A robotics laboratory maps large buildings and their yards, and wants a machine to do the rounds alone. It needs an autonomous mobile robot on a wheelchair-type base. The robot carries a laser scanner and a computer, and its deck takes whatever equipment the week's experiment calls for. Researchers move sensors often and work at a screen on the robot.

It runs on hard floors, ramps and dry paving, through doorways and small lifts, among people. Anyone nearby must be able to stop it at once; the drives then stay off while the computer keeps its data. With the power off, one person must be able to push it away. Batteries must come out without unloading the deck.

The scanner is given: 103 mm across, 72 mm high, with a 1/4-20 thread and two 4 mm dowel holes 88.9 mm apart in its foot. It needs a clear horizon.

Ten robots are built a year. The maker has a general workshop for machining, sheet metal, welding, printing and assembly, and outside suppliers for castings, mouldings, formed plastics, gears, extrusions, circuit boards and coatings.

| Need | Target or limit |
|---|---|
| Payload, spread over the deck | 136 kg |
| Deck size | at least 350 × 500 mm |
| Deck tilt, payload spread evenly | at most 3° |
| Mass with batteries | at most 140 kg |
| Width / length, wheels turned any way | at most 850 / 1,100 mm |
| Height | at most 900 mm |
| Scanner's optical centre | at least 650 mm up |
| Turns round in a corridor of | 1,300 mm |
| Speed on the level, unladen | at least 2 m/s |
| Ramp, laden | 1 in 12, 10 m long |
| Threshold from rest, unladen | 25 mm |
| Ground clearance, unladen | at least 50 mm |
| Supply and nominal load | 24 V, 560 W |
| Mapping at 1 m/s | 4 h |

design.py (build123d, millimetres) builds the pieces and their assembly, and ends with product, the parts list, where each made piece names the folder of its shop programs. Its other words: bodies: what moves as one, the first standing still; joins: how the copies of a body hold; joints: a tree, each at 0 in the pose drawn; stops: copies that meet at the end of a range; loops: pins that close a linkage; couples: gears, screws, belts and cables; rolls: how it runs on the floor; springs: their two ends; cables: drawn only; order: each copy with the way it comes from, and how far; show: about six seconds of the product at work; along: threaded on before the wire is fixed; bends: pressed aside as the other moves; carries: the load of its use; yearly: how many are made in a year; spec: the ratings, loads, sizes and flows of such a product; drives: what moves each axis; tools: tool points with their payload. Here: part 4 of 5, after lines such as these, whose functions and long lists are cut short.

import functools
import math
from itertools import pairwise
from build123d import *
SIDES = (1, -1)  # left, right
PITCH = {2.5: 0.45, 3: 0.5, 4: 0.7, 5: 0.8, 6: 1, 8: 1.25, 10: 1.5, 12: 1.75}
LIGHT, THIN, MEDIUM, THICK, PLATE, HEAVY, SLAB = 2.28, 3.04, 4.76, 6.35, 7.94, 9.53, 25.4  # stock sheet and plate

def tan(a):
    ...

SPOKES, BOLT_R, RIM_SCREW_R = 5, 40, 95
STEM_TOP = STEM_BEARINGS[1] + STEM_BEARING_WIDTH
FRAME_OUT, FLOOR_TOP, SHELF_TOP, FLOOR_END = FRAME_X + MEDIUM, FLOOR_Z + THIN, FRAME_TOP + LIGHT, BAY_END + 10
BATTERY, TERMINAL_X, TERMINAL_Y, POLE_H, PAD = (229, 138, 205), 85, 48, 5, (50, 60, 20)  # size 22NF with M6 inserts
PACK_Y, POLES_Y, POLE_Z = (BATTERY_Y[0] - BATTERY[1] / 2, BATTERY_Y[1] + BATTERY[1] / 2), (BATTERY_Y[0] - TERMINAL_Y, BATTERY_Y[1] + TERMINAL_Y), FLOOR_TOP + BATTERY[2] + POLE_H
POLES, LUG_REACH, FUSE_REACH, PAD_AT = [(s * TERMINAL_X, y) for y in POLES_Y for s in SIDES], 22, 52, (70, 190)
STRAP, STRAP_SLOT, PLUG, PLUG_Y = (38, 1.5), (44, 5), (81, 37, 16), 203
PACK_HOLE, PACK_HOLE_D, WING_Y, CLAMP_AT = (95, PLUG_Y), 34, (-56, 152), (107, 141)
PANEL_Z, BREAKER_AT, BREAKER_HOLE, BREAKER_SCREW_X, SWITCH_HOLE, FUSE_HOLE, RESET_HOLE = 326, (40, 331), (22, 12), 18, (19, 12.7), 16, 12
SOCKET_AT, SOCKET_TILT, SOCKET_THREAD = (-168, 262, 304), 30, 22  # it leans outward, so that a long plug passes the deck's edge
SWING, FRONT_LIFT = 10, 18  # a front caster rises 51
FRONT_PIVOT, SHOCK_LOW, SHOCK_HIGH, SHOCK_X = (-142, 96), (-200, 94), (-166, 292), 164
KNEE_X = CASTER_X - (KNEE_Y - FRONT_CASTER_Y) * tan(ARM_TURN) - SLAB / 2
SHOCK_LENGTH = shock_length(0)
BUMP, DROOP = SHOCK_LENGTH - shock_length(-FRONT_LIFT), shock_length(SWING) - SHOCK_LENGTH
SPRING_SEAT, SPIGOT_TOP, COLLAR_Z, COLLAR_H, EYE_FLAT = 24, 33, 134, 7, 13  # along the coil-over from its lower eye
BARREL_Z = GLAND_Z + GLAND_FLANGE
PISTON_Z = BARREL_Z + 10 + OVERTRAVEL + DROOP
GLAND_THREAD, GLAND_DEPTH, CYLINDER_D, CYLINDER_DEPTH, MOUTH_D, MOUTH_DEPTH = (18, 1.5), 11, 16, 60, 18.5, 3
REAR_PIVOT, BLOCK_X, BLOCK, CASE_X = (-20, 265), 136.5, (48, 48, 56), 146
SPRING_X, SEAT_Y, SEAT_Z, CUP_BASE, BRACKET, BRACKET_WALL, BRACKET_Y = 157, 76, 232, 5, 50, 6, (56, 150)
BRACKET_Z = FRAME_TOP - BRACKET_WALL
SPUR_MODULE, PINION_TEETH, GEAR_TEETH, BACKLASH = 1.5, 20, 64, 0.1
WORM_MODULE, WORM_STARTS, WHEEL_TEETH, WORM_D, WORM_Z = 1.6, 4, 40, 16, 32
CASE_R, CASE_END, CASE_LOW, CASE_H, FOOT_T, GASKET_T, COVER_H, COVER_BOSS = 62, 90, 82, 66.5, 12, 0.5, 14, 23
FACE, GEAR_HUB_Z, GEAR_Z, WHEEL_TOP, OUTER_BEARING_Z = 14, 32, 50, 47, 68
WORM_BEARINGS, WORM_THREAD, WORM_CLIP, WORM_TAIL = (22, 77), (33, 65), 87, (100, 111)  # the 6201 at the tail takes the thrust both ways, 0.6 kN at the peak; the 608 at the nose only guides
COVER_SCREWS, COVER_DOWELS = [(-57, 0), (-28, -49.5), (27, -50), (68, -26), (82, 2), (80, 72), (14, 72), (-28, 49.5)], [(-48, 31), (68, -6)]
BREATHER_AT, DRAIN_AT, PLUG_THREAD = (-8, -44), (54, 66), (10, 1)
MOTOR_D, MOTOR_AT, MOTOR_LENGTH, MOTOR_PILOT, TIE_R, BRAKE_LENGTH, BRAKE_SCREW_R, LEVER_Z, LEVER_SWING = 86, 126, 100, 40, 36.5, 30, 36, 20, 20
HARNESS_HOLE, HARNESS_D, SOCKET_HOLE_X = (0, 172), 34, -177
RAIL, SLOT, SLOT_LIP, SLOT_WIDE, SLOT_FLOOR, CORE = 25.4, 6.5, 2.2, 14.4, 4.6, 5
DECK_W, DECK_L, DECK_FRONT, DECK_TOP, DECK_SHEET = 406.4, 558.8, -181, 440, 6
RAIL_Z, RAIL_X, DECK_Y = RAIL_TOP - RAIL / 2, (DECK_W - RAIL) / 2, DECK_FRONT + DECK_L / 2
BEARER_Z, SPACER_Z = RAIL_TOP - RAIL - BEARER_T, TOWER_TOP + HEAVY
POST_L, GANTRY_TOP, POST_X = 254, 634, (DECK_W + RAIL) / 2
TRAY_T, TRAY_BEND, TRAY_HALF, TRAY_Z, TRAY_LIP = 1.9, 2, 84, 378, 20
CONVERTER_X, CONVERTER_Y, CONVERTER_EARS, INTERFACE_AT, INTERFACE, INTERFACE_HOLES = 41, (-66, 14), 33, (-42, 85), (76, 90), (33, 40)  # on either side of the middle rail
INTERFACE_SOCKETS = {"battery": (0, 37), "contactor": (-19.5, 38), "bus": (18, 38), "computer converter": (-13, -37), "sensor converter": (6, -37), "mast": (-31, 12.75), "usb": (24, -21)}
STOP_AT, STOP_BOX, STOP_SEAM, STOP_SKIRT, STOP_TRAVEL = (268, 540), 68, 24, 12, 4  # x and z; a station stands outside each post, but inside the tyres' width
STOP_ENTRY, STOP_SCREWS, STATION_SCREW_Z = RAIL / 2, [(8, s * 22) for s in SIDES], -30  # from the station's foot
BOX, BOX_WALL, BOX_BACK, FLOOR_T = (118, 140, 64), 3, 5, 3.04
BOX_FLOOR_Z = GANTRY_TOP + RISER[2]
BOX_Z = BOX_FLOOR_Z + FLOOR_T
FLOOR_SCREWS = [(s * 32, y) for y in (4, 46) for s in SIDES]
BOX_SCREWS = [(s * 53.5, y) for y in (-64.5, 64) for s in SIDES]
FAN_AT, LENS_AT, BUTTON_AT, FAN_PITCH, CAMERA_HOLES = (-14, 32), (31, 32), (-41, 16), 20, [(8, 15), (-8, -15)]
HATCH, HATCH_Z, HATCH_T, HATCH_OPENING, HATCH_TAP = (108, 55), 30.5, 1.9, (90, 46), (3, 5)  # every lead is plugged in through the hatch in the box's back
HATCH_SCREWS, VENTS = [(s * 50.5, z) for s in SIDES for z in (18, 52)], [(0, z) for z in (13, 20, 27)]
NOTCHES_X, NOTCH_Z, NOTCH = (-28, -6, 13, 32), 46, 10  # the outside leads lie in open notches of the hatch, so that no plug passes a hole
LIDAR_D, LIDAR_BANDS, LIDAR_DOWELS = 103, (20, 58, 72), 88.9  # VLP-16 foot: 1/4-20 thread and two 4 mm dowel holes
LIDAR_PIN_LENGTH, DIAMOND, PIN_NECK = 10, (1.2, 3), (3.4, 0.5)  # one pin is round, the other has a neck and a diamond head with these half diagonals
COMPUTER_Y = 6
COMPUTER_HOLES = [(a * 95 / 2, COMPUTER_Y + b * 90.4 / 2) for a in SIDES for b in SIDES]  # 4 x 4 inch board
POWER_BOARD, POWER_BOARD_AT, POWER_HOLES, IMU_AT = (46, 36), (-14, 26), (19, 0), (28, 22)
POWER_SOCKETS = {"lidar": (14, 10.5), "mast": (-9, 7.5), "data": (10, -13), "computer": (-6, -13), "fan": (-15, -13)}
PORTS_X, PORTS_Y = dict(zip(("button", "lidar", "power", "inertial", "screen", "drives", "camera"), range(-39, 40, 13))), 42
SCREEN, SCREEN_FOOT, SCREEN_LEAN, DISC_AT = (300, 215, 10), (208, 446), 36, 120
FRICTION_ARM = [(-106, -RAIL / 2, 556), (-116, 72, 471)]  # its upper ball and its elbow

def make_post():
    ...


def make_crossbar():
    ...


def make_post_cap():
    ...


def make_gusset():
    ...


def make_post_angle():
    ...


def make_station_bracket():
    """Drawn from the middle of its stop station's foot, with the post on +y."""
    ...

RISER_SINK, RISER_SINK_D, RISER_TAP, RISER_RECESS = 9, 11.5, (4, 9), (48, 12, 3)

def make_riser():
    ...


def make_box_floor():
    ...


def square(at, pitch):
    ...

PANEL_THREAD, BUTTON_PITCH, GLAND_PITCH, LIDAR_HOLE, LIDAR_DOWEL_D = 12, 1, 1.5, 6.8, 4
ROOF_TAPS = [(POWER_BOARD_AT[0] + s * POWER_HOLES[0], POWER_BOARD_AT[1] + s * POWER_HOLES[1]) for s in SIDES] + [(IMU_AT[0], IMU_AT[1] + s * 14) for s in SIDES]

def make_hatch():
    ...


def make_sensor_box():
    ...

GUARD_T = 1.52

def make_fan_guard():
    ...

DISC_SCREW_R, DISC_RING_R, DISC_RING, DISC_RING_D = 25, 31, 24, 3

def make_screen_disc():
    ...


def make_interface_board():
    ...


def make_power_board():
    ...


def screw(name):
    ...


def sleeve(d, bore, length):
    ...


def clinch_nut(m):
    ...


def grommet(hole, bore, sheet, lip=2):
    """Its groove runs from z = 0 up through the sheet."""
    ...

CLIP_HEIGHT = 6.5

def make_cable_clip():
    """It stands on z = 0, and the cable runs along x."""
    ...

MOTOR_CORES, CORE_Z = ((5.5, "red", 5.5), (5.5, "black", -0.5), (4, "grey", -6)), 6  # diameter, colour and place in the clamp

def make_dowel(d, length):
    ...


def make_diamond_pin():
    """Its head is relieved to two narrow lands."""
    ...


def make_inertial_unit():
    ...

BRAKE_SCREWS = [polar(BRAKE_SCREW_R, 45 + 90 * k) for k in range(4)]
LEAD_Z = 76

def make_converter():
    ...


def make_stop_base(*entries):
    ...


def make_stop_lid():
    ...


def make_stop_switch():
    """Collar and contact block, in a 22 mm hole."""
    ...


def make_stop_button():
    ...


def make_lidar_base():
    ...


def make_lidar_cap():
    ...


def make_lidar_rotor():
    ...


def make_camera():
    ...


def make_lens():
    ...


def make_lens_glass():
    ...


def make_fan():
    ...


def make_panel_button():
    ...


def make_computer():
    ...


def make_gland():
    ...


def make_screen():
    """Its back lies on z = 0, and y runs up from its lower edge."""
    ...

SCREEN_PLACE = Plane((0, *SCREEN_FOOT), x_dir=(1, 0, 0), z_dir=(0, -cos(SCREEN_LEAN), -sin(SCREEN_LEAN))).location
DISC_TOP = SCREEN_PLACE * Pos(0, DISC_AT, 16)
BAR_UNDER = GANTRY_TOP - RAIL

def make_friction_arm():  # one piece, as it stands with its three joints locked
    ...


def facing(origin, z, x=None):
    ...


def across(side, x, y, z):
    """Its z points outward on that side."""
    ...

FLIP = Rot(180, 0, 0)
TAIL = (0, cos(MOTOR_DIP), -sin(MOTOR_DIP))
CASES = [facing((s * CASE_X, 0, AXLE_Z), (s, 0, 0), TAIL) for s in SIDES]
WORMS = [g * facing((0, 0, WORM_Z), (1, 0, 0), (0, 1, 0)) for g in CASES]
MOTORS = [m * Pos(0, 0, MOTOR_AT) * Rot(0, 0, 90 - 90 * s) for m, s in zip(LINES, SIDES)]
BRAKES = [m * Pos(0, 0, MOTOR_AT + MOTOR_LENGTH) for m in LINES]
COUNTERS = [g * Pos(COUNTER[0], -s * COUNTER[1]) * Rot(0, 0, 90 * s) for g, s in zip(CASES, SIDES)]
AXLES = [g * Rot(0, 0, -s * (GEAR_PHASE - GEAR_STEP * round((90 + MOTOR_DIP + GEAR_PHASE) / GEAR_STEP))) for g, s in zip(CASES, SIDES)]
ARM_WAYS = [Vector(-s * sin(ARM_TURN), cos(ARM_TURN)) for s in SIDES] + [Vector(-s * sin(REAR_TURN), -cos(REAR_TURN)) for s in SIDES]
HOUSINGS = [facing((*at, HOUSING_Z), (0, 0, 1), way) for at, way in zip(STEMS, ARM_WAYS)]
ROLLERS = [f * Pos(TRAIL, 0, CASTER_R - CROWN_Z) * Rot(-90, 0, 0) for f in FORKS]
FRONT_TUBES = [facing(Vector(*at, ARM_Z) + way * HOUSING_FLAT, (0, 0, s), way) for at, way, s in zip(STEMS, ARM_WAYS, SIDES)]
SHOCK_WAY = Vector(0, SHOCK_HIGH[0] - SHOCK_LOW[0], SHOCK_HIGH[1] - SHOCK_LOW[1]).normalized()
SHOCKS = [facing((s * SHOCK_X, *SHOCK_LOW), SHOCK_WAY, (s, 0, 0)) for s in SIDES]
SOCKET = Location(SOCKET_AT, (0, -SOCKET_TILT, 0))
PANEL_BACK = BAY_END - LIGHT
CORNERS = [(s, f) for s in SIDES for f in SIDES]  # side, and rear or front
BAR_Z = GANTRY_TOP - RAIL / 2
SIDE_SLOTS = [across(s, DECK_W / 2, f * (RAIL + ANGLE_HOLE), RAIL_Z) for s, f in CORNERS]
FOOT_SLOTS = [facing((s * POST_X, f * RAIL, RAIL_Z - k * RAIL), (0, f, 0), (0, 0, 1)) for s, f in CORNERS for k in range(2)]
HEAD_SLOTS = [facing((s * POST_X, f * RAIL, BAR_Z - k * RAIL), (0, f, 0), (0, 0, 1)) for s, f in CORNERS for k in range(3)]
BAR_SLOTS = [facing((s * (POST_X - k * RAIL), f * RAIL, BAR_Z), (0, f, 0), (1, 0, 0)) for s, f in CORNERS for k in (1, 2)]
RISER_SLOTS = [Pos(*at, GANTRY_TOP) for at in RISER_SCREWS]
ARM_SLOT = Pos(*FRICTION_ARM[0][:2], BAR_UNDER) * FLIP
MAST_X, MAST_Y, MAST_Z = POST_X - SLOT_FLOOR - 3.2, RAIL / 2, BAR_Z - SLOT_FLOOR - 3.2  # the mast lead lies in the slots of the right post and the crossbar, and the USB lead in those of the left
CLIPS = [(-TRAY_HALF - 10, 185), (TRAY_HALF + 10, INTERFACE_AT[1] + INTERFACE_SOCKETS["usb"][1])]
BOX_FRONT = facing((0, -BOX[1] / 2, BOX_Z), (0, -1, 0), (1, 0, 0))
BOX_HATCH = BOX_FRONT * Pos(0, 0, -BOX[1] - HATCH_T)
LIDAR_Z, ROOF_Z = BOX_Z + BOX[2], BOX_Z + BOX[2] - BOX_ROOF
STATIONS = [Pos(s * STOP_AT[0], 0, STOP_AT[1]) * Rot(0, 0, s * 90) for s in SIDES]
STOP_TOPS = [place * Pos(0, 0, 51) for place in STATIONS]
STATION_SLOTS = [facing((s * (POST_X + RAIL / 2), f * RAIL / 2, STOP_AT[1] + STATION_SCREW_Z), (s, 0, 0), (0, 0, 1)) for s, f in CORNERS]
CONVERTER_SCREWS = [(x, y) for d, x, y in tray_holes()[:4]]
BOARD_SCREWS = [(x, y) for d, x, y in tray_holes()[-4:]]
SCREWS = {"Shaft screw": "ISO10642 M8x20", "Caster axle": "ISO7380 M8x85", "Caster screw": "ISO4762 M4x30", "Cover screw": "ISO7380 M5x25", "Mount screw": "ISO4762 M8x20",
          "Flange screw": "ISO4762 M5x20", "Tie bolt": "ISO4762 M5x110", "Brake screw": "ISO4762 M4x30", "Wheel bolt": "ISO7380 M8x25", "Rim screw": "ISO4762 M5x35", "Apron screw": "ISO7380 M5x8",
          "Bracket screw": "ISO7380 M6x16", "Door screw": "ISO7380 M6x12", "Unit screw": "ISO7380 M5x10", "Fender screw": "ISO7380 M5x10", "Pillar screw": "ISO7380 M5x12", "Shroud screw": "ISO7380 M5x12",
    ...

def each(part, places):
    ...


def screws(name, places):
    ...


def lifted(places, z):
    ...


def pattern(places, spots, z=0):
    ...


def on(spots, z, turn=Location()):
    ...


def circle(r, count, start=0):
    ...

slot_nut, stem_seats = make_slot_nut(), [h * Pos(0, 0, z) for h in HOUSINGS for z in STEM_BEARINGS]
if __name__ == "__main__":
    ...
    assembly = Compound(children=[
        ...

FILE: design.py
        Pos(*HARNESS_HOLE, TRAY_Z) * grommet(HARNESS_D, 28, TRAY_T),  # Tray grommet-1
        Pos(CONVERTER_X, CONVERTER_Y[0], TRAY_Z + TRAY_T) * make_converter(),  # Computer converter-1
        Pos(CONVERTER_X, CONVERTER_Y[1], TRAY_Z + TRAY_T) * make_converter(),  # Sensor converter-1
        *each(clinch_nut(4), on(CONVERTER_SCREWS, TRAY_Z, FLIP)),  # Tray nut
        *screws("Converter screw", on(CONVERTER_SCREWS, TRAY_Z + TRAY_T + 3)),  # Converter screw
        *each(sleeve(4.2, 3, 8), on(BOARD_SCREWS, TRAY_Z)),  # Board standoff
        Pos(*INTERFACE_AT, TRAY_Z + 8) * make_interface_board(),  # Interface board-1
        *screws("Board screw", on(BOARD_SCREWS, TRAY_Z + 9.6)),  # Board screw
        *each(make_station_bracket(), STATIONS),  # Station bracket
        *each(slot_nut, lifted(STATION_SLOTS, -SLOT_LIP)),  # Station nut
        *screws("Station screw", lifted(STATION_SLOTS, THICK)),  # Station screw
        STATIONS[0] * make_stop_base(-STOP_ENTRY),  # Stop box-1
        STATIONS[1] * make_stop_base(-STOP_ENTRY, STOP_ENTRY),  # Looped stop box-1
        *each(make_stop_lid(), lifted(STATIONS, STOP_SEAM)),  # Stop lid
        *each(make_stop_switch(), STOP_TOPS),  # Stop switch
        *each(make_stop_button(), STOP_TOPS),  # Stop button
        *screws("Stop box screw", [place * FLIP for place in pattern(STATIONS, STOP_SCREWS, -THICK)]),  # Stop box screw
        *each(make_gland(), [STATIONS[k] * Pos(x, 0, 0) * FLIP for k, x in ((0, -STOP_ENTRY), (1, -STOP_ENTRY), (1, STOP_ENTRY))]),  # Stop gland
        *each(make_post(), [Pos(s * POST_X, 0, GANTRY_TOP - POST_L / 2) * Rot(0, 0, 90) for s in SIDES]),  # Post
        *each(make_post_cap(), [Pos(s * POST_X, 0, GANTRY_TOP + 2) * Rot(0, 0, 90) * FLIP for s in SIDES]),  # Post cap
        across(1, 0, 0, BAR_Z) * make_crossbar(),  # Crossbar-1
        *each(make_gusset(), [facing((s * POST_X, f * (RAIL + MEDIUM * (f != s)), BAR_Z), (0, s, 0), (-s, 0, 0)) for s, f in CORNERS]),  # Gusset
        *each(make_post_angle(), [facing((s * DECK_W / 2, f * RAIL, RAIL_Z - RAIL / 2), (0, 0, s * f), (s, 0, 0)) for s, f in CORNERS]),  # Post angle
        *each(slot_nut, lifted(SIDE_SLOTS, -SLOT_LIP)),  # Side nut
        *screws("Side screw", lifted(SIDE_SLOTS, MEDIUM)),  # Side screw
        *each(slot_nut, lifted(FOOT_SLOTS, -SLOT_LIP)),  # Foot nut
        *screws("Foot screw", lifted(FOOT_SLOTS, MEDIUM)),  # Foot screw
        *each(slot_nut, lifted(HEAD_SLOTS, -SLOT_LIP)),  # Head nut
        *screws("Head screw", lifted(HEAD_SLOTS, MEDIUM)),  # Head screw
        *each(slot_nut, lifted(BAR_SLOTS, -SLOT_LIP)),  # Bar nut
        *screws("Bar screw", lifted(BAR_SLOTS, MEDIUM)),  # Bar screw
        *each(slot_nut, lifted([*RISER_SLOTS, ARM_SLOT], -SLOT_LIP)),  # Mount nut
        *each(make_cable_clip(), on(CLIPS, BEARER_Z)),  # Cable clip

        Pos(0, 0, GANTRY_TOP) * make_riser(),  # Riser-1
        *screws("Riser screw", lifted(RISER_SLOTS, RISER_SINK)),  # Riser screw
        Pos(0, 0, BOX_FLOOR_Z) * make_box_floor(),  # Box floor-1
        *screws("Floor screw", on(FLOOR_SCREWS, BOX_Z)),  # Floor screw
        *each(sleeve(4.2, 3, 8), on(COMPUTER_HOLES, BOX_FLOOR_Z)),  # Computer standoff
        Pos(0, COMPUTER_Y, BOX_FLOOR_Z + 8) * make_computer(),  # Computer-1
        *screws("Computer screw", on(COMPUTER_HOLES, BOX_FLOOR_Z + 9.6)),  # Computer screw
        Pos(0, 0, BOX_Z) * make_sensor_box(),  # Sensor box-1
        *screws("Box screw", on(BOX_SCREWS, BOX_FLOOR_Z, FLIP)),  # Box screw
        BOX_FRONT * Pos(*LENS_AT, -BOX_WALL) * make_camera(),  # Camera-1
        BOX_FRONT * Pos(*LENS_AT) * make_lens(),  # Lens-1
        BOX_FRONT * Pos(*LENS_AT) * make_lens_glass(),  # Lens glass-1
        *screws("Camera screw", pattern([BOX_FRONT * Pos(*LENS_AT)], CAMERA_HOLES)),  # Camera screw
        BOX_FRONT * Pos(*FAN_AT, -BOX_WALL) * make_fan(),  # Fan-1
        BOX_FRONT * Pos(*FAN_AT) * make_fan_guard(),  # Fan guard-1
        *screws("Fan screw", pattern([BOX_FRONT], square(FAN_AT, FAN_PITCH), GUARD_T)),  # Fan screw
        BOX_FRONT * Pos(*BUTTON_AT) * make_panel_button(),  # Power button-1
        BOX_HATCH * make_hatch(),  # Hatch-1
        *screws("Hatch screw", [place * FLIP for place in pattern([BOX_HATCH], HATCH_SCREWS)]),  # Hatch screw
        *each(grommet(NOTCH, 6.2, HATCH_T), pattern([BOX_HATCH], [(x, NOTCH_Z) for x in NOTCHES_X])),  # Hatch grommet
        *each(sleeve(6, 3.2, 4), on(ROOF_TAPS[:2], ROOF_Z - 4)),  # Board spacer
        Pos(*POWER_BOARD_AT, ROOF_Z - 4) * Rot(0, 180, 0) * make_power_board(),  # Power board-1
        *screws("Power board screw", on(ROOF_TAPS[:2], ROOF_Z - 5.6, FLIP)),  # Power board screw
        Pos(*IMU_AT, ROOF_Z - 11) * make_inertial_unit(),  # Inertial unit-1
        *screws("Inertial screw", on(ROOF_TAPS[2:], ROOF_Z - 11, FLIP)),  # Inertial screw
        Pos(LIDAR_DOWELS / 2, 0, ROOF_Z) * make_dowel(LIDAR_DOWEL_D, LIDAR_PIN_LENGTH),  # Lidar dowel-1
        Pos(-LIDAR_DOWELS / 2, 0, ROOF_Z) * make_diamond_pin(),  # Diamond pin-1
        Pos(0, 0, ROOF_Z) * FLIP * screw("ISO7380 M6.35x12.7"),  # Lidar screw-1
        Pos(0, 0, LIDAR_Z) * make_lidar_base(),  # Lidar base-1
        Pos(0, 0, LIDAR_Z + LIDAR_BANDS[0]) * sleeve(LIDAR_D - 2, LIDAR_D - 7, LIDAR_BANDS[1] - LIDAR_BANDS[0]),  # Lidar window-1
        Pos(0, 0, LIDAR_Z + LIDAR_BANDS[1]) * make_lidar_cap(),  # Lidar cap-1
        Pos(0, 0, LIDAR_Z + LIDAR_BANDS[0] + 0.2) * make_lidar_rotor(),  # Lidar rotor-1
        make_friction_arm(),  # Friction arm-1
        SCREEN_PLACE * Pos(0, DISC_AT) * make_screen_disc(),  # Screen disc-1
        *screws("Disc screw", pattern([SCREEN_PLACE * Pos(0, DISC_AT)], circle(DISC_SCREW_R, 4, 45), 4)),  # Disc screw
        SCREEN_PLACE * make_screen(),  # Screen-1
    ])


# ---------------------------------------------------------------- the product
def copies(name, *numbers):
    return [f"{name}-{k}" for k in numbers]


def first(name, count):
    return copies(name, *range(1, count + 1))


def share(name, k, count):
    """The k-th lot of so many copies."""
    return copies(name, *range((k - 1) * count + 1, k * count + 1))


def one(k, *names):
    return [f"{name}-{k}" for name in names]


def spot(place, z=0):
    return list((place * Pos(0, 0, z)).position)


def way(place, sign=1):
    return list(place.z_axis.direction * sign)


def thread(d, start, end, male=False, pitch=None):
    ends = [[0, 0, q] if isinstance(q, (int, float)) else list(q) for q in (start, end)]
    return {"male": male, "d": d, "pitch": pitch or PITCH[d], "from": ends[0], "to": ends[1]}


def taps(d, spots, z0, z1):
    return [thread(d, (*at, z0), (*at, z1)) for at in spots]


def made(material, finish, *names, **more):
    return {name: {"folder": name.lower().replace(" ", "_"), "material": material, "finish": finish, **more} for name in names}


def bought(what, finish, grams, *names, **more):
    return {name: {"bought": what, "finish": finish, "grams": grams, **more} for name in names}


STEEL, STRONG_STEEL, TEMPERED, ALLOY = "mild steel S235", "structural steel S355", "alloy steel 42CrMo4", "aluminium 6061-T6"
BLACK, ANODISED, SATIN = "#1c1c1e paint", "#1c1c1e anodised aluminium", "aluminium"
WORM_SET = "matched worm reducer set, 40 mm centres, 10 to 1, 25 N m: ground right-hand worm shaft and throated bronze wheel"
MOTOR, BRAKE = "four-pole brushed wheelchair motor 24 V 250 W 4200 rpm", "spring-applied disc brake 24 V 6.7 W 2 N m with release lever and interlock microswitch"
LIDAR, STOP = "16-line lidar 12 V 8 W with rotor motor, VLP-16", "emergency stop station, 22 mm latching switch, 2 NC contacts 6 A"
BEARING_USES = {"Stem bearing": "6002", "Wheel bearing": "608", "Worm nose bearing": "608", "Worm tail bearing": "6201", "Counter bearing": "6001", "Axle end bearing": "6002", "Axle main bearing": "6004"}
BRIGHT = ("Wheel bolt", "Caster axle")
ARM_TOP = Vector(*FRICTION_ARM[0][:2], BAR_UNDER)
pieces = {
    **made(STEEL, BLACK, "Cradle", "Front tower", "Rear tower", "Spring bracket", "Shelf", "Service panel", "Socket bracket", "Battery door", "Front arm", "Knee", "Pivot block", "Spring cup", "Caster housing"),
    **made(STRONG_STEEL, BLACK, "Stop quadrant", "Side plate", "Doubler", "Front shaft", "Rear shaft", "Shock bar", "Stop bar", "Tie loop", "Left rear arm", "Right rear arm", "Motor plate", "Buffer seat",
           "Fork crown", "Fork leg"),
    **made(TEMPERED, BLACK, "Stem", threads=[thread(12, STEM_TOP, STEM_TOP + 8, True)]),
    **made("steel C45", "zinc steel", "Hub"),
    **made("stainless steel 303", "stainless steel", "End washer", "Rear washer", "Stem spacer", "Axle spacer", "Axle collar", "Gear washer", "Seal sleeve", "Hub washer"),
    **made("stainless steel 303", "stainless steel", "Shock rod", threads=[thread(8, SPIGOT_TOP - 13, SPIGOT_TOP - 2.5, True)]),
    **made("phosphor bronze", "bronze", "Bush", "Rear bush"),
    **made("phosphor bronze", "bronze", "Shock gland", threads=[thread(GLAND_THREAD[0], BARREL_Z + MOUTH_DEPTH, BARREL_Z + 10, True, GLAND_THREAD[1])]),
    **made("case-hardening steel 16MnCr5", "steel", "Countershaft", "Output gear"),
    **made(TEMPERED, "steel", "Axle"),
    **made(TEMPERED, "zinc steel", "Shock pin"),
    **made("spring steel", BLACK, "Front spring", "Rear spring"),
    **made(ALLOY, "#d9a12b anodised aluminium", "Shock body", threads=[thread(GLAND_THREAD[0], BARREL_Z + MOUTH_DEPTH, BARREL_Z + GLAND_DEPTH, False, GLAND_THREAD[1])]),
    **made(ALLOY, ANODISED, "Shock eye", threads=[thread(8, SPIGOT_TOP, SPIGOT_TOP - 16)]),
    **made(ALLOY, ANODISED, "Shock collar", "Caster cap", "Front bracket", "Gearcase", "Mirrored gearcase", "Motor flange", "Outer rim", "Inner rim", "Deck spacer", "Bearer", "Pillar", "Riser", "Screen disc"),
    **made(ALLOY, ANODISED, "Gear cover", threads=[thread(PLUG_THREAD[0], (*at, COVER_H), (*at, 0), False, PLUG_THREAD[1]) for at in (BREATHER_AT, DRAIN_AT)]),
    **made(ALLOY, ANODISED, "Mirrored gear cover", threads=[thread(PLUG_THREAD[0], (x, -y, COVER_H), (x, -y, 0), False, PLUG_THREAD[1]) for x, y in (BREATHER_AT, DRAIN_AT)]),
    **made(ALLOY, "#1f86c9 anodised aluminium", "Sensor box", "Box floor"),
    **made("aluminium 5052-H32", "#1f86c9 anodised aluminium", "Hatch"),
    **made(ALLOY, SATIN, "Gusset", "Post angle", "Station bracket"),
    **made("aluminium 6063-T6", SATIN, "Side rail", "Inner rail", "End rail", "Post", "Crossbar"),
    **made("aluminium 5052-H32", ANODISED, "Tray", "Fan guard"),
    **made("acetal (POM)", "#1c1c1e plastic", "Caster half"),
    **made("ABS", "#111113 plastic", "Shroud", "Front cover"),
    **made("ASA", "#26272b plastic", "Left fender", "Right fender", "Nose plate", "Post cap", "Rail cap"),
    **made("ASA", "#e8d21f plastic", "Lever knob"),
    **made("aluminium 5052-H32", ANODISED, "Deck sheet"),
    **made("card", "#6f7d5a plastic", "Gasket", "Flange gasket"),
    **made("foam", "#333333 plastic", "Battery pad"),
    **made("FR4", "green plastic", "Interface board", "Power board"),
    **{name: {"bought": size, "finish": "stainless steel" if name in BRIGHT else "blackened steel"} for name, size in SCREWS.items()},
    **{f"{use} {part}": {"bought": f"BEARING {size}"} for use, size in BEARING_USES.items() for part in ("inner", "outer")},
    **{name: {"bought": size} for name, size in {"Stem nut": "ISO4035 M12", "Caster nut": "ISO7040 M8", "Hub nut": "ISO7040 M12", "Upper clip": "DIN6799 8", "Lower clip": "DIN6799 8",
                                                 "Rod seal": "ORING 9.5x2", "Gland seal": "ORING 16x1.5", "Cover dowel": "ISO2338 5x16", "Mount dowel": "ISO2338 8x16", "Lidar dowel": "ISO2338 4x10", "Tray nut": "CLINCH M4", "Board standoff": "STANDOFF M3x8",
                                                 "Computer standoff": "STANDOFF M3x8", "Stop gland": "GLAND M12", "Fender insert": "INSERT M5x8",
                                                 "Apron nut": "CLINCH M5", "Unit nut": "CLINCH M5", "Main switch": "SWITCH rocker"}.items()},
    "Sheet washer": {"bought": "ISO7089 M6", "finish": "blackened steel"},
    **bought("slot nut M6 with a sprung ball, for 1 inch rail", "zinc steel", 5, "Bearer nut", "Sheet nut", "Side nut", "Foot nut", "Head nut", "Bar nut", "Mount nut", "Station nut", material="steel", threads=[thread(6, 1.5, -3)]),
    **bought("diamond locating pin 4 x 10, hardened, m6 shank and g6 head", "steel", 0.8, "Diamond pin", material="steel"),
    **bought("rubber blanking plug for a 10 mm hole", "#3a3a3d rubber", 1, "Arm plug", material="rubber EPDM"),
    **bought("slit grommet for a 10 mm notch in 2 mm sheet", "black rubber", 1, "Hatch grommet", material="rubber EPDM"),
    **bought("grommet for a 34 mm hole in 2.3 mm sheet", "black rubber", 4, "Pole grommet", material="rubber EPDM"),
    **bought("grommet for a 34 mm hole in 2.5 mm sheet", "black rubber", 4, "Shroud grommet", material="rubber EPDM"),
    **bought("grommet for a 34 mm hole in 2 mm sheet", "black rubber", 4, "Tray grommet", material="rubber EPDM"),
    **bought("self-adhesive cable clip for 6 mm", "black plastic", 1, "Cable clip", material="PA6"),
    **bought("self-adhesive hinged cable clamp for three leads", "black plastic", 4, "Lead clamp", material="PA6"),
    **bought("rubber buffer 40 x 80, 70 Shore A, 110 N/mm, with an M8 stud", "#1c1c1e rubber", 135, "Buffer", material="rubber NR", threads=[thread(8, 0, BRACKET_WALL - 0.5, True)]),
    **bought(WORM_SET, "steel", 95, "Worm", material="steel"),
    **bought(WORM_SET, "bronze", 420, "Worm wheel", material="bronze"),
    **bought("circlip DIN 471 12 x 1", "blackened steel", 0.5, "Worm clip", material="spring steel", flexible=True),
    **bought("shim ring DIN 988 20 x 28, picked from 0.1 to 1", "steel", 1, "Counter shim", material="steel"),
    **bought("shim ring DIN 988 30 x 42, picked from 0.1 to 1", "steel", 3, "Axle shim", material="steel"),
    **bought("breather and filler plug M10 x 1 with its sealing ring", "brass", 18, "Breather", material="brass", threads=[thread(PLUG_THREAD[0], 0, -8, True, PLUG_THREAD[1])]),
    **bought("drain plug DIN 908 M10 x 1 with its sealing ring", "zinc steel", 8, "Drain plug", material="steel", threads=[thread(PLUG_THREAD[0], 0, -8, True, PLUG_THREAD[1])]),
    **bought("parallel key DIN 6885 A 6 x 6 x 32", "steel", 9, "Gear key", material="steel"),
    **bought("parallel key DIN 6885 A 6 x 6 x 28", "steel", 8, "Hub key", material="steel"),
    **bought("parallel key DIN 6885 A 5 x 5 x 20", "steel", 4, "Wheel key", material="steel"),
    **bought("lip seal 25 x 40 x 7 NBR", "black rubber", 12, "Output seal", material="rubber NBR"),
    **bought("lip seal 12 x 22 x 7 NBR", "black rubber", 4, "Input seal", material="rubber NBR"),
    **bought("rubber shaft coupling 25 x 22, 5 N m, D bores 10", "#b3402a rubber", 20, "Coupling", material="rubber NBR"),
    **bought("foam-filled tyre 3.00-8", "#4a4a4d rubber", 2400, "Drive tyre", material="rubber NR"),
    **bought("solid ribbed caster tyre 6 x 2 inch", "#77787c rubber", 380, "Caster tyre", material="rubber NR"),
    **bought(MOTOR, BLACK, 1750, "Motor stator", material="steel", threads=taps(4, BRAKE_SCREWS, MOTOR_LENGTH, MOTOR_LENGTH - 8)),
    **bought(MOTOR, "copper", 1050, "Motor armature", material="steel"),
    **bought(BRAKE, BLACK, 560, "Brake", "Mirrored brake", material="steel"),
    **bought(BRAKE, "steel", 60, "Brake disc", material="steel"),
    **bought(BRAKE, BLACK, 40, "Brake lever", material="steel"),
    **bought("AGM battery 12 V 55 Ah, size 22NF, with handles", "#55585c plastic", 17200, "Battery", threads=taps(6, [(s * TERMINAL_X, -TERMINAL_Y) for s in SIDES], BATTERY[2] + POLE_H, BATTERY[2] + POLE_H - 11)),
    **bought("battery terminal M6 for 16 mm2, with its insulating boot", "#8f1f2c plastic", 22, "Pole lug", threads=[thread(6, 0, -9, True)]),
    **bought("battery terminal M6 with a 125 A fuse, in its insulating boot", "#8f1f2c plastic", 60, "Fused lug", threads=[thread(6, 0, -9, True)]),
    **bought("38 mm polyester strap with a cam buckle, 5 kN", "#1c1c1e fabric", 110, "Battery strap", material="fabric"),
    **bought("keyed two-pole battery connector 120 A, both halves", "#8f1f2c plastic", 90, "Battery plug"),
    **bought("wheelchair motor controller 24 V, 2 x 120 A, with brake outputs, current foldback, enable and charge inhibit inputs", "aluminium", 900, "Controller"),
    **bought("switchable circuit breaker 24 V 80 A, reset by hand", "black plastic", 110, "Breaker", threads=taps(4, [(s * BREAKER_SCREW_X, 0) for s in SIDES], 0, -8)),
    **bought("contactor 24 V 120 A, coil 4 W, with auxiliary contact, terminal block and 220 ohm precharge resistor", "black plastic", 190, "Contactor"),
    **bought("panel fuse holder 32 V with a 15 A fuse 6.3 x 32", "black plastic", 25, "Fuse holder", threads=[thread(FUSE_HOLE, 0, -10, True, 1)]),
    **bought("panel nut M16 x 1", "zinc steel", 3, "Fuse nut", threads=[thread(FUSE_HOLE, 0, 3, False, 1)]),
    **bought("panel nut M12 x 1", "zinc steel", 1, "Reset nut", threads=[thread(RESET_HOLE, 0, 2.5, False, BUTTON_PITCH)]),
    **bought("three-pin XLR charging socket 24 V 8 A with inhibit pin and cap", "#8f1f2c plastic", 45, "Charge socket", threads=[thread(SOCKET_THREAD, 0, -16, True, 1)]),
    **bought("panel nut M22 x 1", "zinc steel", 8, "Socket nut", threads=[thread(SOCKET_THREAD, 0, 4, False, 1)]),
    **bought("DC converter 24 V to 19 V 5 A", "aluminium", 260, "Computer converter"),
    **bought("DC converter 24 V to 12 V 5 A", "aluminium", 260, "Sensor converter"),
    **bought(STOP, "black plastic", 70, "Stop box", threads=taps(4, STOP_SCREWS, 0, 11) + [thread(PANEL_THREAD, (-STOP_ENTRY, 0, 0), (-STOP_ENTRY, 0, 8), False, GLAND_PITCH)]),
    **bought(STOP, "black plastic", 70, "Looped stop box", threads=taps(4, STOP_SCREWS, 0, 11) + [thread(PANEL_THREAD, (s * STOP_ENTRY, 0, 0), (s * STOP_ENTRY, 0, 8), False, GLAND_PITCH) for s in SIDES]),
    **bought(STOP, "#f0c812 plastic", 45, "Stop lid"),
    **bought(STOP, "black plastic", 45, "Stop switch"),
    **bought(STOP, "#d8202f plastic", 15, "Stop button"),
    **bought(LIDAR, SATIN, 300, "Lidar base", material="aluminium", threads=[thread(6.35, 0, 8, False, 1.27)]),
    **bought(LIDAR, "#10302c plastic", 40, "Lidar window"),
    **bought(LIDAR, SATIN, 110, "Lidar cap", material="aluminium"),
    **bought(LIDAR, "black plastic", 380, "Lidar rotor"),
    **bought("button head screw 1/4-20 x 1/2", "stainless steel", 5, "Lidar screw", material="steel", threads=[thread(6.35, 0, -12.7, True, 1.27)]),
    **bought("single-board computer 19 V 28 W with cooler, 4 x 4 inch", "green plastic", 330, "Computer"),
    **bought("USB board camera 5 V with wide-angle lens", "black plastic", 35, "Camera", threads=taps(2.5, CAMERA_HOLES, 0, -7) + [thread(12, BOX_WALL, -6, False, 0.5)]),
    **bought("wide-angle lens M12 x 0.5", "#0b0b0d plastic", 25, "Lens", threads=[thread(12, 0, -BOX_WALL - 4, True, 0.5)]),
    **bought("wide-angle lens M12 x 0.5", "clear", 4, "Lens glass", material="glass"),
    **bought("MEMS inertial unit 5 V, USB", "#e07820 paint", 20, "Inertial unit"),
    **bought("fan 25 x 10, 12 V 1 W", "black plastic", 8, "Fan", threads=taps(2.5, square((0, 0), FAN_PITCH), 0, -10)),
    **bought("12 mm panel push button 24 V", "stainless steel", 9, "Power button", "Reset button", threads=[thread(PANEL_THREAD, 0, -16, True, BUTTON_PITCH)]),
    **bought("nylon spacer 6 x 3.2 x 4", "white plastic", 0.1, "Board spacer", material="PA6"),
    **bought("13 inch USB-C monitor 5 V 8 W", "#131315 plastic", 750, "Screen", threads=taps(4, [(x, DISC_AT + y) for x, y in circle(DISC_SCREW_R, 4, 45)], 0, -7)),
    **bought("11 inch friction arm with M6 studs, locked by its knob", BLACK, 330, "Friction arm", material="aluminium",
             threads=[thread(6, ARM_TOP, ARM_TOP + Vector(0, 0, 7), True), thread(6, spot(DISC_TOP), spot(DISC_TOP, -7), True)]),
}

bodies, joints, joins, stops, loops, couples, springs, bends, drives = {"frame": ["Cradle-1"]}, [], [], [], [], [], [], [], []
ABOVE, BELOW, AHEAD, BEHIND = [0, 0, 1], [0, 0, -1], [0, -1, 0], [0, 1, 0]
ACROSS = [1, 0, 0]


def put(names, source=None, travel=30, **more):
    return {"put": [names] if isinstance(names, str) else names, **({"from": list(source), "travel": travel} if source else {}), **more}


def group(name, *steps_):
    return {"group": name, "steps": list(steps_)}


def hinge(name, base, place, axis, **more):
    joints.append({"name": name, "type": "hinge", "on": base, "moves": name, "at": list(place), "axis": list(axis), **more})


def bearing(use, k, ring, seat):
    """One ring is pressed, and the other slides."""
    joins.append([f"{use} {ring}-{k}", seat, "press"])


def rings(use, k):
    return one(k, f"{use} outer", f"{use} inner")


def caster(k, name, arm):
    """Declares a caster, and gives the steps that build it into its arm."""
    a, b = 2 * k - 1, 2 * k
    side, other = way(ROLLERS[k - 1]), way(ROLLERS[k - 1], -1)
    bodies[arm] += one(k, "Caster housing", "Caster cap") + share("Stem bearing outer", k, 2)
    bodies[f"{name} swivel"] = one(k, "Fork crown", "Stem", "Stem spacer", "Stem nut", "Axle spacer", "Caster axle", "Caster nut") + [c for n in ("Fork leg", "Stem bearing inner", "Wheel bearing inner", "Axle collar") for c in share(n, k, 2)]
    bodies[f"{name} caster"] = one(k, "Caster tyre") + share("Caster half", k, 2) + share("Wheel bearing outer", k, 2) + share("Caster screw", k, 4)
    hinge(f"{name} swivel", arm, spot(HOUSINGS[k - 1], STEM_TOP / 2), ABOVE)
    hinge(f"{name} caster", f"{name} swivel", spot(ROLLERS[k - 1]), side)
    joins.extend([*[[c, f"Fork crown-{k}", "weld"] for c in [f"Stem-{k}", *share("Fork leg", k, 2)]], [*one(k, "Caster cap", "Caster housing"), "press"]])
    for n in (a, b):
        bearing("Stem bearing", n, "outer", f"Caster housing-{k}")
        bearing("Wheel bearing", n, "outer", f"Caster half-{n}")
    return [group(f"{name} wheel set", put(f"Caster tyre-{k}"), put(f"Caster half-{a}", side), put(f"Caster half-{b}", other), put(share("Caster screw", a, 2), side, 45), put(share("Caster screw", b, 2), other, 45),
                  put(rings("Wheel bearing", a), side, 15), put(f"Axle spacer-{k}", other, 60), put(rings("Wheel bearing", b), other, 15), put(f"Axle collar-{a}", side, 10), put(f"Axle collar-{b}", other, 10)),
            group(f"{name} fork", put(f"Fork crown-{k}"), put(share("Fork leg", k, 2), BELOW), put(f"Stem-{k}", ABOVE, 15), put(f"@{name} wheel set", BELOW, 120), put(f"Caster axle-{k}", side, 90), put(f"Caster nut-{k}", other, 15)),
            put(rings("Stem bearing", a), BELOW, 15), put(f"Stem spacer-{k}", ABOVE, 55), put(rings("Stem bearing", b), ABOVE), put(f"@{name} fork", BELOW, 65), put(f"Stem nut-{k}", ABOVE), put(f"Caster cap-{k}", ABOVE, 10)]


def pivot(bush, k, seat, out):
    inner, outer = share(bush, k, 2)
    joins.extend([[inner, seat, "press"], [outer, seat, "press"]])
    return [put(inner, [-v for v in out], 20), put(outer, out, 20)]

def front_corner(k, s, side):
    out, inward, arm, shock, rod = [s, 0, 0], [-s, 0, 0], f"{side} front arm", f"{side} coil-over", f"{side} piston"
    up, down, place = list(SHOCK_WAY), list(-SHOCK_WAY), SHOCKS[k - 1]
    bodies[arm] = one(k, "Front arm", "Arm plug", "Knee", "Shock pin", "Lower clip") + share("Bush", k, 2)
    bodies[shock], bodies[rod] = one(k, "Shock body", "Shock gland", "Rod seal", "Gland seal", "Shock collar"), one(k, "Shock rod", "Shock eye", "Front spring")
    hinge(arm, "frame", (s * (KNEE_X + SLAB / 2), *FRONT_PIVOT), ACROSS, range=[-FRONT_LIFT, SWING])
    hinge(shock, "frame", (s * SHOCK_X, *SHOCK_HIGH), ACROSS)
    joints.append({"name": rod, "type": "slide", "on": shock, "moves": rod, "at": spot(place, PISTON_Z), "axis": up, "range": [-DROOP, BUMP]})
    loops.append({"between": [rod, arm], "at": spot(place), "axis": ACROSS})
    stops.extend({"joint": arm, "at": at, "between": one(k, "Shock pin", "Stop quadrant")} for at in (-FRONT_LIFT, SWING))
    springs.append({"copy": f"Front spring-{k}", "from": [rod, spot(place, SPRING_SEAT)], "to": [shock, spot(place, COLLAR_Z)]})
    joins.extend([[*one(k, "Front arm", "Knee"), "weld"], [*one(k, "Front arm", "Caster housing"), "weld"], [*one(k, "Shock pin", "Knee"), "press"],
                  [*one(k, "Arm plug", "Front arm"), "press"], [f"Stop quadrant-{k}", "Front shaft-1", "weld"]])
    return [group(f"{side} damper", put(f"Shock body-{k}"), put(f"Shock collar-{k}", down, 100), put(f"Shock rod-{k}", down, 45),
                  group(f"{side} gland", put(f"Shock gland-{k}"), put(f"Rod seal-{k}", down, 10), put(f"Gland seal-{k}", up, 15)), put(f"@{side} gland", down, 50), put(f"Front spring-{k}", down, 115), put(f"Shock eye-{k}", down)),
            put(f"@{side} damper", out, 60, turn={"at": spot(place, SHOCK_LENGTH), "axis": ACROSS, "angle": -20}), put(f"Upper clip-{k}", AHEAD, 15),
            group(arm, put(f"Knee-{k}"), put(f"Front arm-{k}", AHEAD), put(f"Caster housing-{k}", list(-ARM_WAYS[k - 1])), *pivot("Bush", k, f"Knee-{k}", out), put(f"Shock pin-{k}", inward),
                  put(f"Arm plug-{k}", list(FRONT_TUBES[k - 1].y_axis.direction), 15), *caster(k, f"{side} front", arm)),
            put(f"@{arm}", out, 80), put(f"Lower clip-{k}", AHEAD, 15), put(f"End washer-{k}", out, 10), put(f"Shaft screw-{k}", out, 25)]


def gearmotor(k, s, side, arm):
    out, inward, tail, a, b = [s, 0, 0], [-s, 0, 0], list(TAIL), 2 * k - 1, 2 * k
    wheel, counter, rotor, lever = (f"{side} {n}" for n in ("wheel", "countershaft", "rotor", "brake lever"))
    case, cover, brake = (f"Mirrored {n.lower()}-1" if s > 0 else f"{n}-1" for n in ("Gearcase", "Gear cover", "Brake"))
    axle, shaft, worm = one(k, "Axle", "Countershaft", "Worm")
    bodies[arm] += ([case, cover, brake] + one(k, "Gasket", "Flange gasket", "Breather", "Drain plug", "Worm nose bearing outer", "Worm tail bearing outer", "Axle end bearing outer", "Axle main bearing outer",
                                               "Counter shim", "Axle shim", "Output seal", "Input seal", "Motor flange", "Motor stator")
                    + [c for n, count in (("Mount screw", 4), ("Mount dowel", 2), ("Cover dowel", 2), ("Cover screw", len(COVER_SCREWS)), ("Counter bearing outer", 2), ("Flange screw", 4), ("Tie bolt", 2), ("Brake screw", 4))
                       for c in share(n, k, count)])
    bodies[wheel] = (one(k, "Axle", "Output gear", "Gear key", "Hub key", "Gear washer", "Axle end bearing inner", "Axle main bearing inner", "Seal sleeve", "Hub", "Hub washer", "Hub nut", "Outer rim", "Inner rim", "Drive tyre")
                     + share("Rim screw", k, SPOKES) + share("Wheel bolt", k, SPOKES))
    bodies[counter] = one(k, "Countershaft", "Worm wheel", "Wheel key") + share("Counter bearing inner", k, 2)
    bodies[rotor] = one(k, "Worm", "Worm nose bearing inner", "Worm tail bearing inner", "Worm clip", "Coupling", "Motor armature", "Brake disc")
    bodies[lever] = one(k, "Brake lever", "Lever knob")
    hinge(wheel, arm, spot(AXLES[k - 1], OUTER_BEARING_Z), ACROSS)
    hinge(counter, arm, spot(COUNTERS[k - 1], OUTER_BEARING_Z), ACROSS)
    hinge(rotor, arm, spot(WORMS[k - 1], WORM_BEARINGS[1]), TAIL)
    hinge(lever, arm, spot(BRAKES[k - 1], LEVER_Z + 2), way(BRAKES[k - 1], -s), range=[0, LEVER_SWING], holds_by=[brake, f"Brake lever-{k}"])
    stops.extend({"joint": lever, "at": at, "between": [f"Brake lever-{k}", brake]} for at in (0, LEVER_SWING))
    couples.extend([{"follows": counter, "drive": wheel, "ratio": -GEAR_TEETH / PINION_TEETH, "between": [shaft, f"Output gear-{k}"]},
                    {"follows": rotor, "drive": counter, "ratio": WHEEL_TEETH / WORM_STARTS, "between": [worm, f"Worm wheel-{k}"], "unit": True}])
    # 0.57 N m rated and 2.6 N m at the controller's limit of 55 A, times 32, at 72 % through worm and spur stage from rest; at speed they pass 85 %
    drives.append({"joint": wheel, "by": one(k, "Motor stator", "Motor armature"), "rated": 13, "peak": 60, "speed": 787, "brake": True})
    bearing("Worm nose bearing", k, "outer", case)
    for use, n, journal in (("Worm tail bearing", k, worm), ("Counter bearing", a, shaft), ("Counter bearing", b, shaft), ("Axle end bearing", k, axle), ("Axle main bearing", k, axle)):
        bearing(use, n, "inner", journal)
    # The coupling has steel hubs, and they and the brake disc slide onto flats that carry the torque
    joins.extend([[f"Worm wheel-{k}", shaft, "press"], [f"Output seal-{k}", cover, "press"], [*one(k, "Input seal", "Motor flange"), "press"], [f"Coupling-{k}", worm, "press"], [*one(k, "Coupling", "Motor armature"), "press"],
                  [*one(k, "Brake disc", "Motor armature"), "press"], [*one(k, "Lever knob", "Brake lever"), "glue"], *[[pin, case, "press"] for pin in share("Cover dowel", k, 2) + share("Mount dowel", k, 2)]])
    return group(f"{side} gearmotor", put(case), put(rings("Worm nose bearing", k), tail, 80), put(share("Cover dowel", k, 2), out, 15), put(share("Mount dowel", k, 2), inward, 15),
                 group(f"{side} counter set", put(shaft), put(f"Wheel key-{k}", list(COUNTERS[k - 1].x_axis.direction), 10), put(f"Worm wheel-{k}", inward, 40), put(rings("Counter bearing", a), inward, 15),
                       put(rings("Counter bearing", b), out, 15)),
                 group(f"{side} axle set", put(axle), put(f"Gear key-{k}", list(AXLES[k - 1].x_axis.direction), 10), put(f"Output gear-{k}", out, 120), put(f"Gear washer-{k}", out, 85),
                       put(rings("Axle main bearing", k), out, 85), put(rings("Axle end bearing", k), inward, 15), put(f"Seal sleeve-{k}", out, 70)),
                 group(f"{side} gear train", put(f"@{side} axle set"), put(f"@{side} counter set", list((COUNTERS[k - 1].position - CASES[k - 1].position).normalized()), 40)), put(f"@{side} gear train", out, 70),
                 group(f"{side} worm set", put(worm), put(rings("Worm tail bearing", k), tail, 40), put(f"Worm clip-{k}", tail)), put(f"@{side} worm set", tail, 75),
                 put(one(k, "Counter shim", "Axle shim", "Gasket"), out, 85), put(cover, out, 85), put(share("Cover screw", k, len(COVER_SCREWS)), out), put(f"Output seal-{k}", out, 70),
                 put(f"Flange gasket-{k}", tail), put(f"Motor flange-{k}", tail), put(f"Input seal-{k}", tail, 45), put(share("Flange screw", k, 4), tail, 50), put(f"Coupling-{k}", tail),
                 put(one(k, "Motor stator", "Motor armature"), tail), put(share("Tie bolt", k, 2), tail, 120), put([brake, *one(k, "Brake disc", "Brake lever")], tail), put(share("Brake screw", k, 4), tail, 40),
                 put(one(k, "Lever knob", "Drain plug", "Breather"), out))


def rear_corner(k, s, side):
    out, arm, tube = [s, 0, 0], f"{side} rear arm", f"{side.title()} rear arm-1"
    bodies[arm] = [tube] + one(k, "Pivot block", "Motor plate", "Spring cup", "Buffer seat", "Rear spring") + share("Rear bush", k, 2)
    hinge(arm, "frame", (s * (BLOCK_X + BLOCK[2] / 2), *REAR_PIVOT), ACROSS, range=[-SWING, SWING])
    stops.extend({"joint": arm, "at": at, "between": one(k, "Motor plate", "Stop bar")} for at in (-SWING, SWING))
    springs.append({"copy": f"Rear spring-{k}", "from": [arm, [s * SPRING_X, SEAT_Y, SEAT_Z + CUP_BASE]], "to": ["frame", [s * SPRING_X, SEAT_Y, BRACKET_Z - CUP_BASE]]})
    bends.append(one(k, "Buffer", "Buffer seat"))
    joins.extend([a, b, "weld"] for a, b in ((tube, f"Pivot block-{k}"), (tube, f"Caster housing-{k + 2}"), *[one(k, n, "Motor plate") for n in ("Pivot block", "Spring cup", "Buffer seat")]))
    return [put(f"Buffer-{k}", BELOW, 10),
            group(arm, put(f"Pivot block-{k}"), put(f"Motor plate-{k}", [-s, 0, 0]), put(tube, BEHIND), put(one(k, "Spring cup", "Buffer seat"), ABOVE), put(f"Caster housing-{k + 2}", list(-ARM_WAYS[k + 1])),
                  *pivot("Rear bush", k, f"Pivot block-{k}", out), *caster(k + 2, f"{side} rear", arm)),
            put(f"@{arm}", out, 90), put(f"Rear washer-{k}", out, 10), put(f"Shaft screw-{k + 2}", out, 25), put(f"Rear spring-{k}", out, 90),
            gearmotor(k, s, side, arm), put(f"@{side} gearmotor", path=[[s * 10, 0, 0], [0, 0, -10], [s * 200, 0, 0]]), put(share("Mount screw", k, 4), out, 90)]


def drive_wheel(k, s, side):
    out, inward = [s, 0, 0], [-s, 0, 0]
    return [put(f"Hub key-{k}", list(AXLES[k - 1].x_axis.direction), 10), put(f"Hub-{k}", out, 60), put(f"Hub washer-{k}", out), put(f"Hub nut-{k}", out),
            group(f"{side} tyre set", put(f"Drive tyre-{k}"), put(f"Outer rim-{k}", out, 45), put(f"Inner rim-{k}", inward, 45), put(share("Rim screw", k, SPOKES), inward, 45)),
            put(f"@{side} tyre set", out, 70), put(share("Wheel bolt", k, SPOKES), out)]


BOTH = [(1, 1, "left"), (2, -1, "right")]
for k, _, side in BOTH:
    joins += [[insert, f"{side.title()} fender-1", "press"] for insert in share("Fender insert", k, 2)]  # set in hot
    joins += [[f"Side plate-{k}", c, "weld"] for c in one(1, "Cradle", "Shelf", "Front shaft", "Shock bar") + one(k, "Doubler", "Rear shaft", "Stop bar", "Front tower", "Rear tower", "Spring bracket")]
    joins += [[*one(k, "Rear shaft", "Doubler"), "weld"], [f"Spring bracket-{k}", "Shelf-1", "weld"], [f"Spring cup-{k + 2}", f"Spring bracket-{k}", "weld"]]
    joins += [[f"Battery-{k}", "Cradle-1", "rests"], [f"Battery pad-{k}", "Cradle-1", "glue"], [f"Lead clamp-{k}", "Shelf-1", "glue"], [f"Cable clip-{k}", "Tray-1", "glue"]]
    joins += [[*one(k, "Post cap", "Post"), "glue"], *[[cap, f"End rail-{k}", "glue"] for cap in share("Rail cap", k, 2)]]
joins += [[pin, "Sensor box-1", "press"] for pin in one(1, "Lidar dowel", "Diamond pin")]
joins += [["Cradle-1", "Shelf-1", "weld"], ["Service panel-1", "Shelf-1", "weld"], ["Socket bracket-1", "Rear tower-2", "weld"], ["Nose plate-1", "Shroud-1", "glue"], ["Battery plug-1", "Cradle-1", "rests"]]
joins += [["Battery strap-1", c, "tie"] for c in first("Battery", 2)]
joins += [[c, "Cradle-1", "press"] for c in first("Apron nut", 2)] + [[c, "Shelf-1", "press"] for c in first("Unit nut", 4)] + [["Main switch-1", "Service panel-1", "snap"]]
joins += [[c, "Tray-1", "press"] for c in first("Tray nut", 4) + first("Board standoff", 4)] + [[c, "Box floor-1", "press"] for c in first("Computer standoff", 4)]


def at_faces(name, per_face, travel=20):
    """Gussets, angles and their screws on the rear and front faces of the gantry."""
    return [put([c for n, (_, face) in enumerate(CORNERS) if face == f for c in share(name, n + 1, per_face)], [0, f, 0], travel) for f in SIDES]


order = [
    put("Cradle-1"), put(first("Apron nut", 2), BEHIND, 15), *[put(f"{name}-{k}", [s, 0, 0]) for name in ("Side plate", "Doubler") for k, s, _ in BOTH], put(one(1, "Front shaft", "Shock bar"), ACROSS, 400),
    group("shelf", put("Shelf-1"), put(first("Unit nut", 4), BELOW, 15), put("Service panel-1", ABOVE)), put("@shelf", ABOVE),
    *[put(one(k, "Rear shaft", "Stop bar", "Front tower", "Rear tower", "Spring bracket", "Stop quadrant"), [s, 0, 0], 100) for k, s, _ in BOTH], put(copies("Spring cup", 3, 4), BELOW), put("Socket bracket-1", BEHIND),
    put("Front cover-1", AHEAD, 100), put(first("Apron screw", 2), AHEAD, 15), put("Front bracket-1", AHEAD, 100), put(first("Bracket screw", 2) + first("Battery pad", 2), BEHIND, 370),
    *[group(f"{side} fender", put(f"{side.title()} fender-1"), put(share("Fender insert", k, 2), BELOW, 15)) for k, _, side in BOTH],
    put(["@left fender", "@right fender", "Pole grommet-1", "Controller-1", "Contactor-1"] + first("Pillar", 4) + first("Lead clamp", 2), ABOVE, 60), put(first("Unit screw", 4), ABOVE, 60),
    put(first("Pillar screw", 4) + first("Fender screw", 4), BELOW, 15), put("Breaker-1", path=[[0, -20, 0], [0, 0, 60]]),
    put(one(1, "Main switch", "Fuse holder", "Reset button") + first("Breaker screw", 2), BEHIND, 35), put(one(1, "Fuse nut", "Reset nut"), path=[[0, -30, 0], [0, 0, 60]]),
    *[step for corner in (front_corner, rear_corner, drive_wheel) for both in BOTH for step in corner(*both)],
    group("front battery", put("Battery-1"), put(first("Pole lug", 2), ABOVE, 15)), group("rear battery", put("Battery-2"), put(["Fused lug-1", "Pole lug-3"], ABOVE, 15)),
    put("@front battery", BEHIND, 420), put("@rear battery", BEHIND, 280), put("Battery strap-1", in_place="threaded"), put("Battery plug-1", BEHIND, 80),
    put("Battery door-1", path=[[0, 0, 4], [0, 80, 0]]), put(first("Door screw", 2), BEHIND, 15),
    group("shroud", put("Shroud-1"), put("Nose plate-1", AHEAD), put("Shroud grommet-1", ABOVE)), put("@shroud", ABOVE, 120), put(first("Shroud screw", 4), ABOVE),
    put("Charge socket-1", way(SOCKET), 60), put("Socket nut-1", path=[way(SOCKET, -14), [0, 0, -25], [0, 150, 0]]), put(first("Tie loop", 2), ABOVE), put(first("Deck spacer", 4), ABOVE),
    group("tray", put("Tray-1"), put(["Tray grommet-1"] + first("Cable clip", 2), ABOVE), put(first("Tray nut", 4) + first("Board standoff", 4), BELOW, 15), put(one(1, "Computer converter", "Sensor converter", "Interface board"), ABOVE),
          put(first("Converter screw", 4) + first("Board screw", 4), ABOVE, 40)),
    *[group(f"{side} rail", put(f"Side rail-{k}"), put(share("Sheet nut", k, 3) + share("Bearer nut", k, 2) + share("Side nut", k, 2), AHEAD, 540)) for k, _, side in BOTH],
    *[group(f"inner rail {k}", put(f"Inner rail-{k}"), put(share("Bearer nut", k + 2, 2), AHEAD, 540)) for k in (1, 2, 3)],
    group("deck", put("End rail-1"), put(["@left rail", "@right rail", "@inner rail 1", "@inner rail 2", "@inner rail 3"], AHEAD), put("End rail-2", AHEAD), put(share("Corner screw", 1, 2), BEHIND, 45), put(share("Corner screw", 2, 2), AHEAD, 45),
          put(first("Bearer", 2), BELOW), put(first("Bearer screw", 6), BELOW), put("@tray", BELOW, 50), put(first("Tray screw", 4), BELOW),
          *[put(copies("Rail cap", k, k + 2), [s, 0, 0], 15) for k, s, _ in BOTH]),
    put("@deck", ABOVE, 60), put(first("Front deck bolt", 2) + first("Rear deck bolt", 2), ABOVE, 100),
    put("Deck sheet-1", ABOVE), put(first("Sheet washer", 6), ABOVE), put(first("Sheet screw", 6), ABOVE),
    *[group(f"{side} post", put(f"Post-{k}"), put(share("Foot nut", k, 4) + share("Head nut", k, 6) + share("Station nut", k, 2), ABOVE, 260), put(f"Post cap-{k}", ABOVE, 15)) for k, _, side in BOTH],
    group("gantry", put("Crossbar-1"), put(first("Bar nut", 8) + first("Mount nut", 3), ACROSS, 420), *[put(f"@{side} post", [s, 0, 0]) for _, s, side in BOTH],
          *at_faces("Gusset", 1), *at_faces("Head screw", 3), *at_faces("Bar screw", 2), *at_faces("Post angle", 1), *at_faces("Foot screw", 2)),
    put("@gantry", ABOVE, 80), *[put(share("Side screw", k, 2), [s, 0, 0], 20) for k, s, _ in BOTH],
    *[put(f"Station bracket-{k}", [s, 0, 0]) for k, s, _ in BOTH], *[put(share("Station screw", k, 2), [s, 0, 0], 20) for k, s, _ in BOTH],
    *[group(f"{side} stop station", put([box] + one(k, "Stop lid", "Stop switch", "Stop button")), put(glands, BELOW, 15))
      for (k, _, side), box, glands in zip(BOTH, ("Stop box-1", "Looped stop box-1"), (copies("Stop gland", 1), copies("Stop gland", 2, 3)))],
    put(["@left stop station", "@right stop station"], ABOVE), put(first("Stop box screw", 4), BELOW),
    put("Riser-1", ABOVE), put(first("Riser screw", 2), ABOVE, 45),
    group("box floor", put("Box floor-1"), put(first("Computer standoff", 4), BELOW, 15)), put("@box floor", ABOVE), put(first("Floor screw", 4), ABOVE), put("Computer-1", ABOVE), put(first("Computer screw", 4), ABOVE),
    group("sensor head", put("Sensor box-1"), put(one(1, "Lidar dowel", "Diamond pin"), ABOVE, 15), put(one(1, "Lidar base", "Lidar window", "Lidar cap", "Lidar rotor"), ABOVE), put(["Lidar screw-1", "Inertial unit-1"] + first("Board spacer", 2), BELOW, 80),
          put("Power board-1", BELOW, 80), put(first("Power board screw", 2) + first("Inertial screw", 2), BELOW, 80), put(one(1, "Camera", "Fan"), path=[[0, 8, 0], [0, 0, -70]]),
          put(one(1, "Fan guard", "Power button") + first("Camera screw", 2), AHEAD), put(first("Fan screw", 4) + ["Lens-1", "Lens glass-1"], AHEAD)),
    put("@sensor head", ABOVE, 50), put(first("Box screw", 4), BELOW, 20),
    group("hatch", put("Hatch-1"), put(first("Hatch grommet", 4), ABOVE, 20)), put("@hatch", BEHIND), put(first("Hatch screw", 4), BEHIND, 10), put("Friction arm-1", path=[[0, 0, -8], [0, -200, 0]]),
    group("screen", put("Screen-1"), put("Screen disc-1", way(DISC_TOP)), put(first("Disc screw", 4), way(DISC_TOP))), put("@screen", way(DISC_TOP, -1), 40),
]
bodies.update({"lidar": ["Lidar rotor-1"], **{f"{side} stop button": [f"Stop button-{k}"] for k, _, side in BOTH}})
hinge("lidar", "frame", (0, 0, LIDAR_Z + 39), ABOVE)
drives.append({"joint": "lidar", "by": ["Lidar base-1", "Lidar rotor-1"], "rated": 0.02, "peak": 0.05, "speed": 7200})
for k, _, side in BOTH:
    joints.append({"name": f"{side} stop button", "type": "slide", "on": "frame", "moves": f"{side} stop button", "at": spot(STOP_TOPS[k - 1]), "axis": BELOW, "range": [0, STOP_TRAVEL],
                   "holds_by": one(k, "Stop switch", "Stop button")})
    stops += [{"joint": f"{side} stop button", "at": end, "between": one(k, "Stop button", "Stop switch")} for end in (0, STOP_TRAVEL)]


def lead(d, colour, *corners, body="frame", trailing=0):
    """A cable through corners, each rounded to more than three diameters; its last points may lie on a moving body."""
    points = [Vector(c) for c in corners]
    ways = [(b - a).normalized() for a, b in pairwise(points)]
    through = [(points[0], ways[0])]
    for corner, (before, after) in zip(points[1:], pairwise(ways)):
        back = 3.3 * d * tan(before.get_angle(after) / 2)
        through += [(corner - before * back, before), (corner + after * back, after)]
    through.append((points[-1], ways[-1]))
    through = [q for k, q in enumerate(through) if k in (0, len(through) - 1) or min((q[0] - through[n][0]).length for n in (k - 1, -1)) > 2]
    return {"d": d, "finish": f"{colour} rubber", "through": [[body if k >= len(through) - trailing else "frame", [round(v, 1) for v in at], [round(v, 3) for v in heading]] for k, (at, heading) in enumerate(through)]}


def at(place, *offset):
    return tuple((place * Pos(*offset)).position)


def pole(k, reach):
    return POLES[k][0], POLES[k][1] + reach, LUG_Z


def socket(name, z, dx=0):
    return INTERFACE_AT[0] + INTERFACE_SOCKETS[name][0] + dx, INTERFACE_AT[1] + INTERFACE_SOCKETS[name][1], z


def riser(name, dx, dy, low, plug=0, high=403):
    """Up through the harness holes, under the middle rail, and down onto a socket of the interface board."""
    x, y = HARNESS_HOLE[0] + dx, HARNESS_HOLE[1] + dy
    return (x, y, low), (x, y, high), socket(name, high + 3, plug), socket(name, BOARD_TOP, plug)


def box_socket(name, z, dx=0):
    return POWER_BOARD_AT[0] - POWER_SOCKETS[name][0] + dx, POWER_BOARD_AT[1] + POWER_SOCKETS[name][1], z


def port(name, z, dx=0):
    """Down into a port of the computer."""
    return [(PORTS_X[name] + dx, COMPUTER_Y + PORTS_Y, level) for level in (z, BOX_FLOOR_Z + 22.6)]


def notch(k, y):
    return NOTCHES_X[k], y, BOX_Z + NOTCH_Z


def up_the_post(s):
    """From under the deck to the crossbar's middle."""
    return (s * 160, MAST_Y, 388), (s * MAST_X, MAST_Y, 388), (s * MAST_X, MAST_Y, MAST_Z), (s * 90, MAST_Y, MAST_Z), (s * 66, MAST_Y, 602), (s * 32, MAST_Y, 602)


def down_the_post(s, f):
    """From a stop station down its post's outer slot, then round the foot and under the deck; f is rear or front."""
    (x, z), slot = STOP_AT, POST_X + SLOT_FLOOR + 3.2
    return [*[(s * a, f * STOP_ENTRY, b) for a, b in ((x, z + 27), (x, z - 40), (slot, z - 85), (slot, 430), (240, 392))], (s * 240, f * 62, 386)]


def motor_leads(k, s, side):
    """Two power cores and the brake pair lie open over the shelf's edge, and hang in a loop to the motor."""
    for n, (d, colour, dx) in enumerate(MOTOR_CORES):
        x, y, z, lane = CLAMP_AT[0] + dx, 168 + 7 * n, SHELF_TOP + CORE_Z, 7 - 7 * n
        outlet = [at(MOTORS[k - 1], s * lane * (MOTORS[k - 1].x_axis.direction.X), -48 - out, LEAD_Z) for out in (24, 0)]
        loop = outlet[1][0]
        yield lead(d, colour, (s * 54, 18 + 7 * n, z), (s * x, 18 + 7 * n, z), (s * x, y, z), (s * (169 - 6 * n), y, z), (loop, y, 272), (loop, 262, 272), (loop, 262, 232), *outlet, body=f"{side} rear arm", trailing=3)


def charge_lead(n, colour, *onward):
    """Round the right rear tower and onto the shelf."""
    return lead(3, colour, at(SOCKET, 0, 4 - 4 * n, -16), at(SOCKET, 0, 4 - 4 * n, -40 + 4 * n), (-163, 238, 276 + 4 * n), (-163, 197, 286 + 4 * n), (-135, 197, 315 + 4 * n), *onward)


LUG_Z, PLUG_Z, BOARD_TOP, UNDER_BOARD, PAIR = POLE_Z + 5.5, FLOOR_TOP + PLUG[2] / 2, TRAY_Z + 9.6, ROOF_Z - 5.6, (("red", 1), ("black", -1))
STUD_Z, BUS_Y, BUS_Z, SCREEN_EDGE = SHELF_TOP + 21, 81, SHELF_TOP + 25, [at(SCREEN_PLACE, NOTCHES_X[2], SCREEN[1] + out, -SCREEN[2] / 2) for out in (30, 0)]
BREAKER_LUG, CLIP_Z = (PANEL_BACK - 35, BREAKER_AT[1] + 5), BEARER_Z + CLIP_HEIGHT
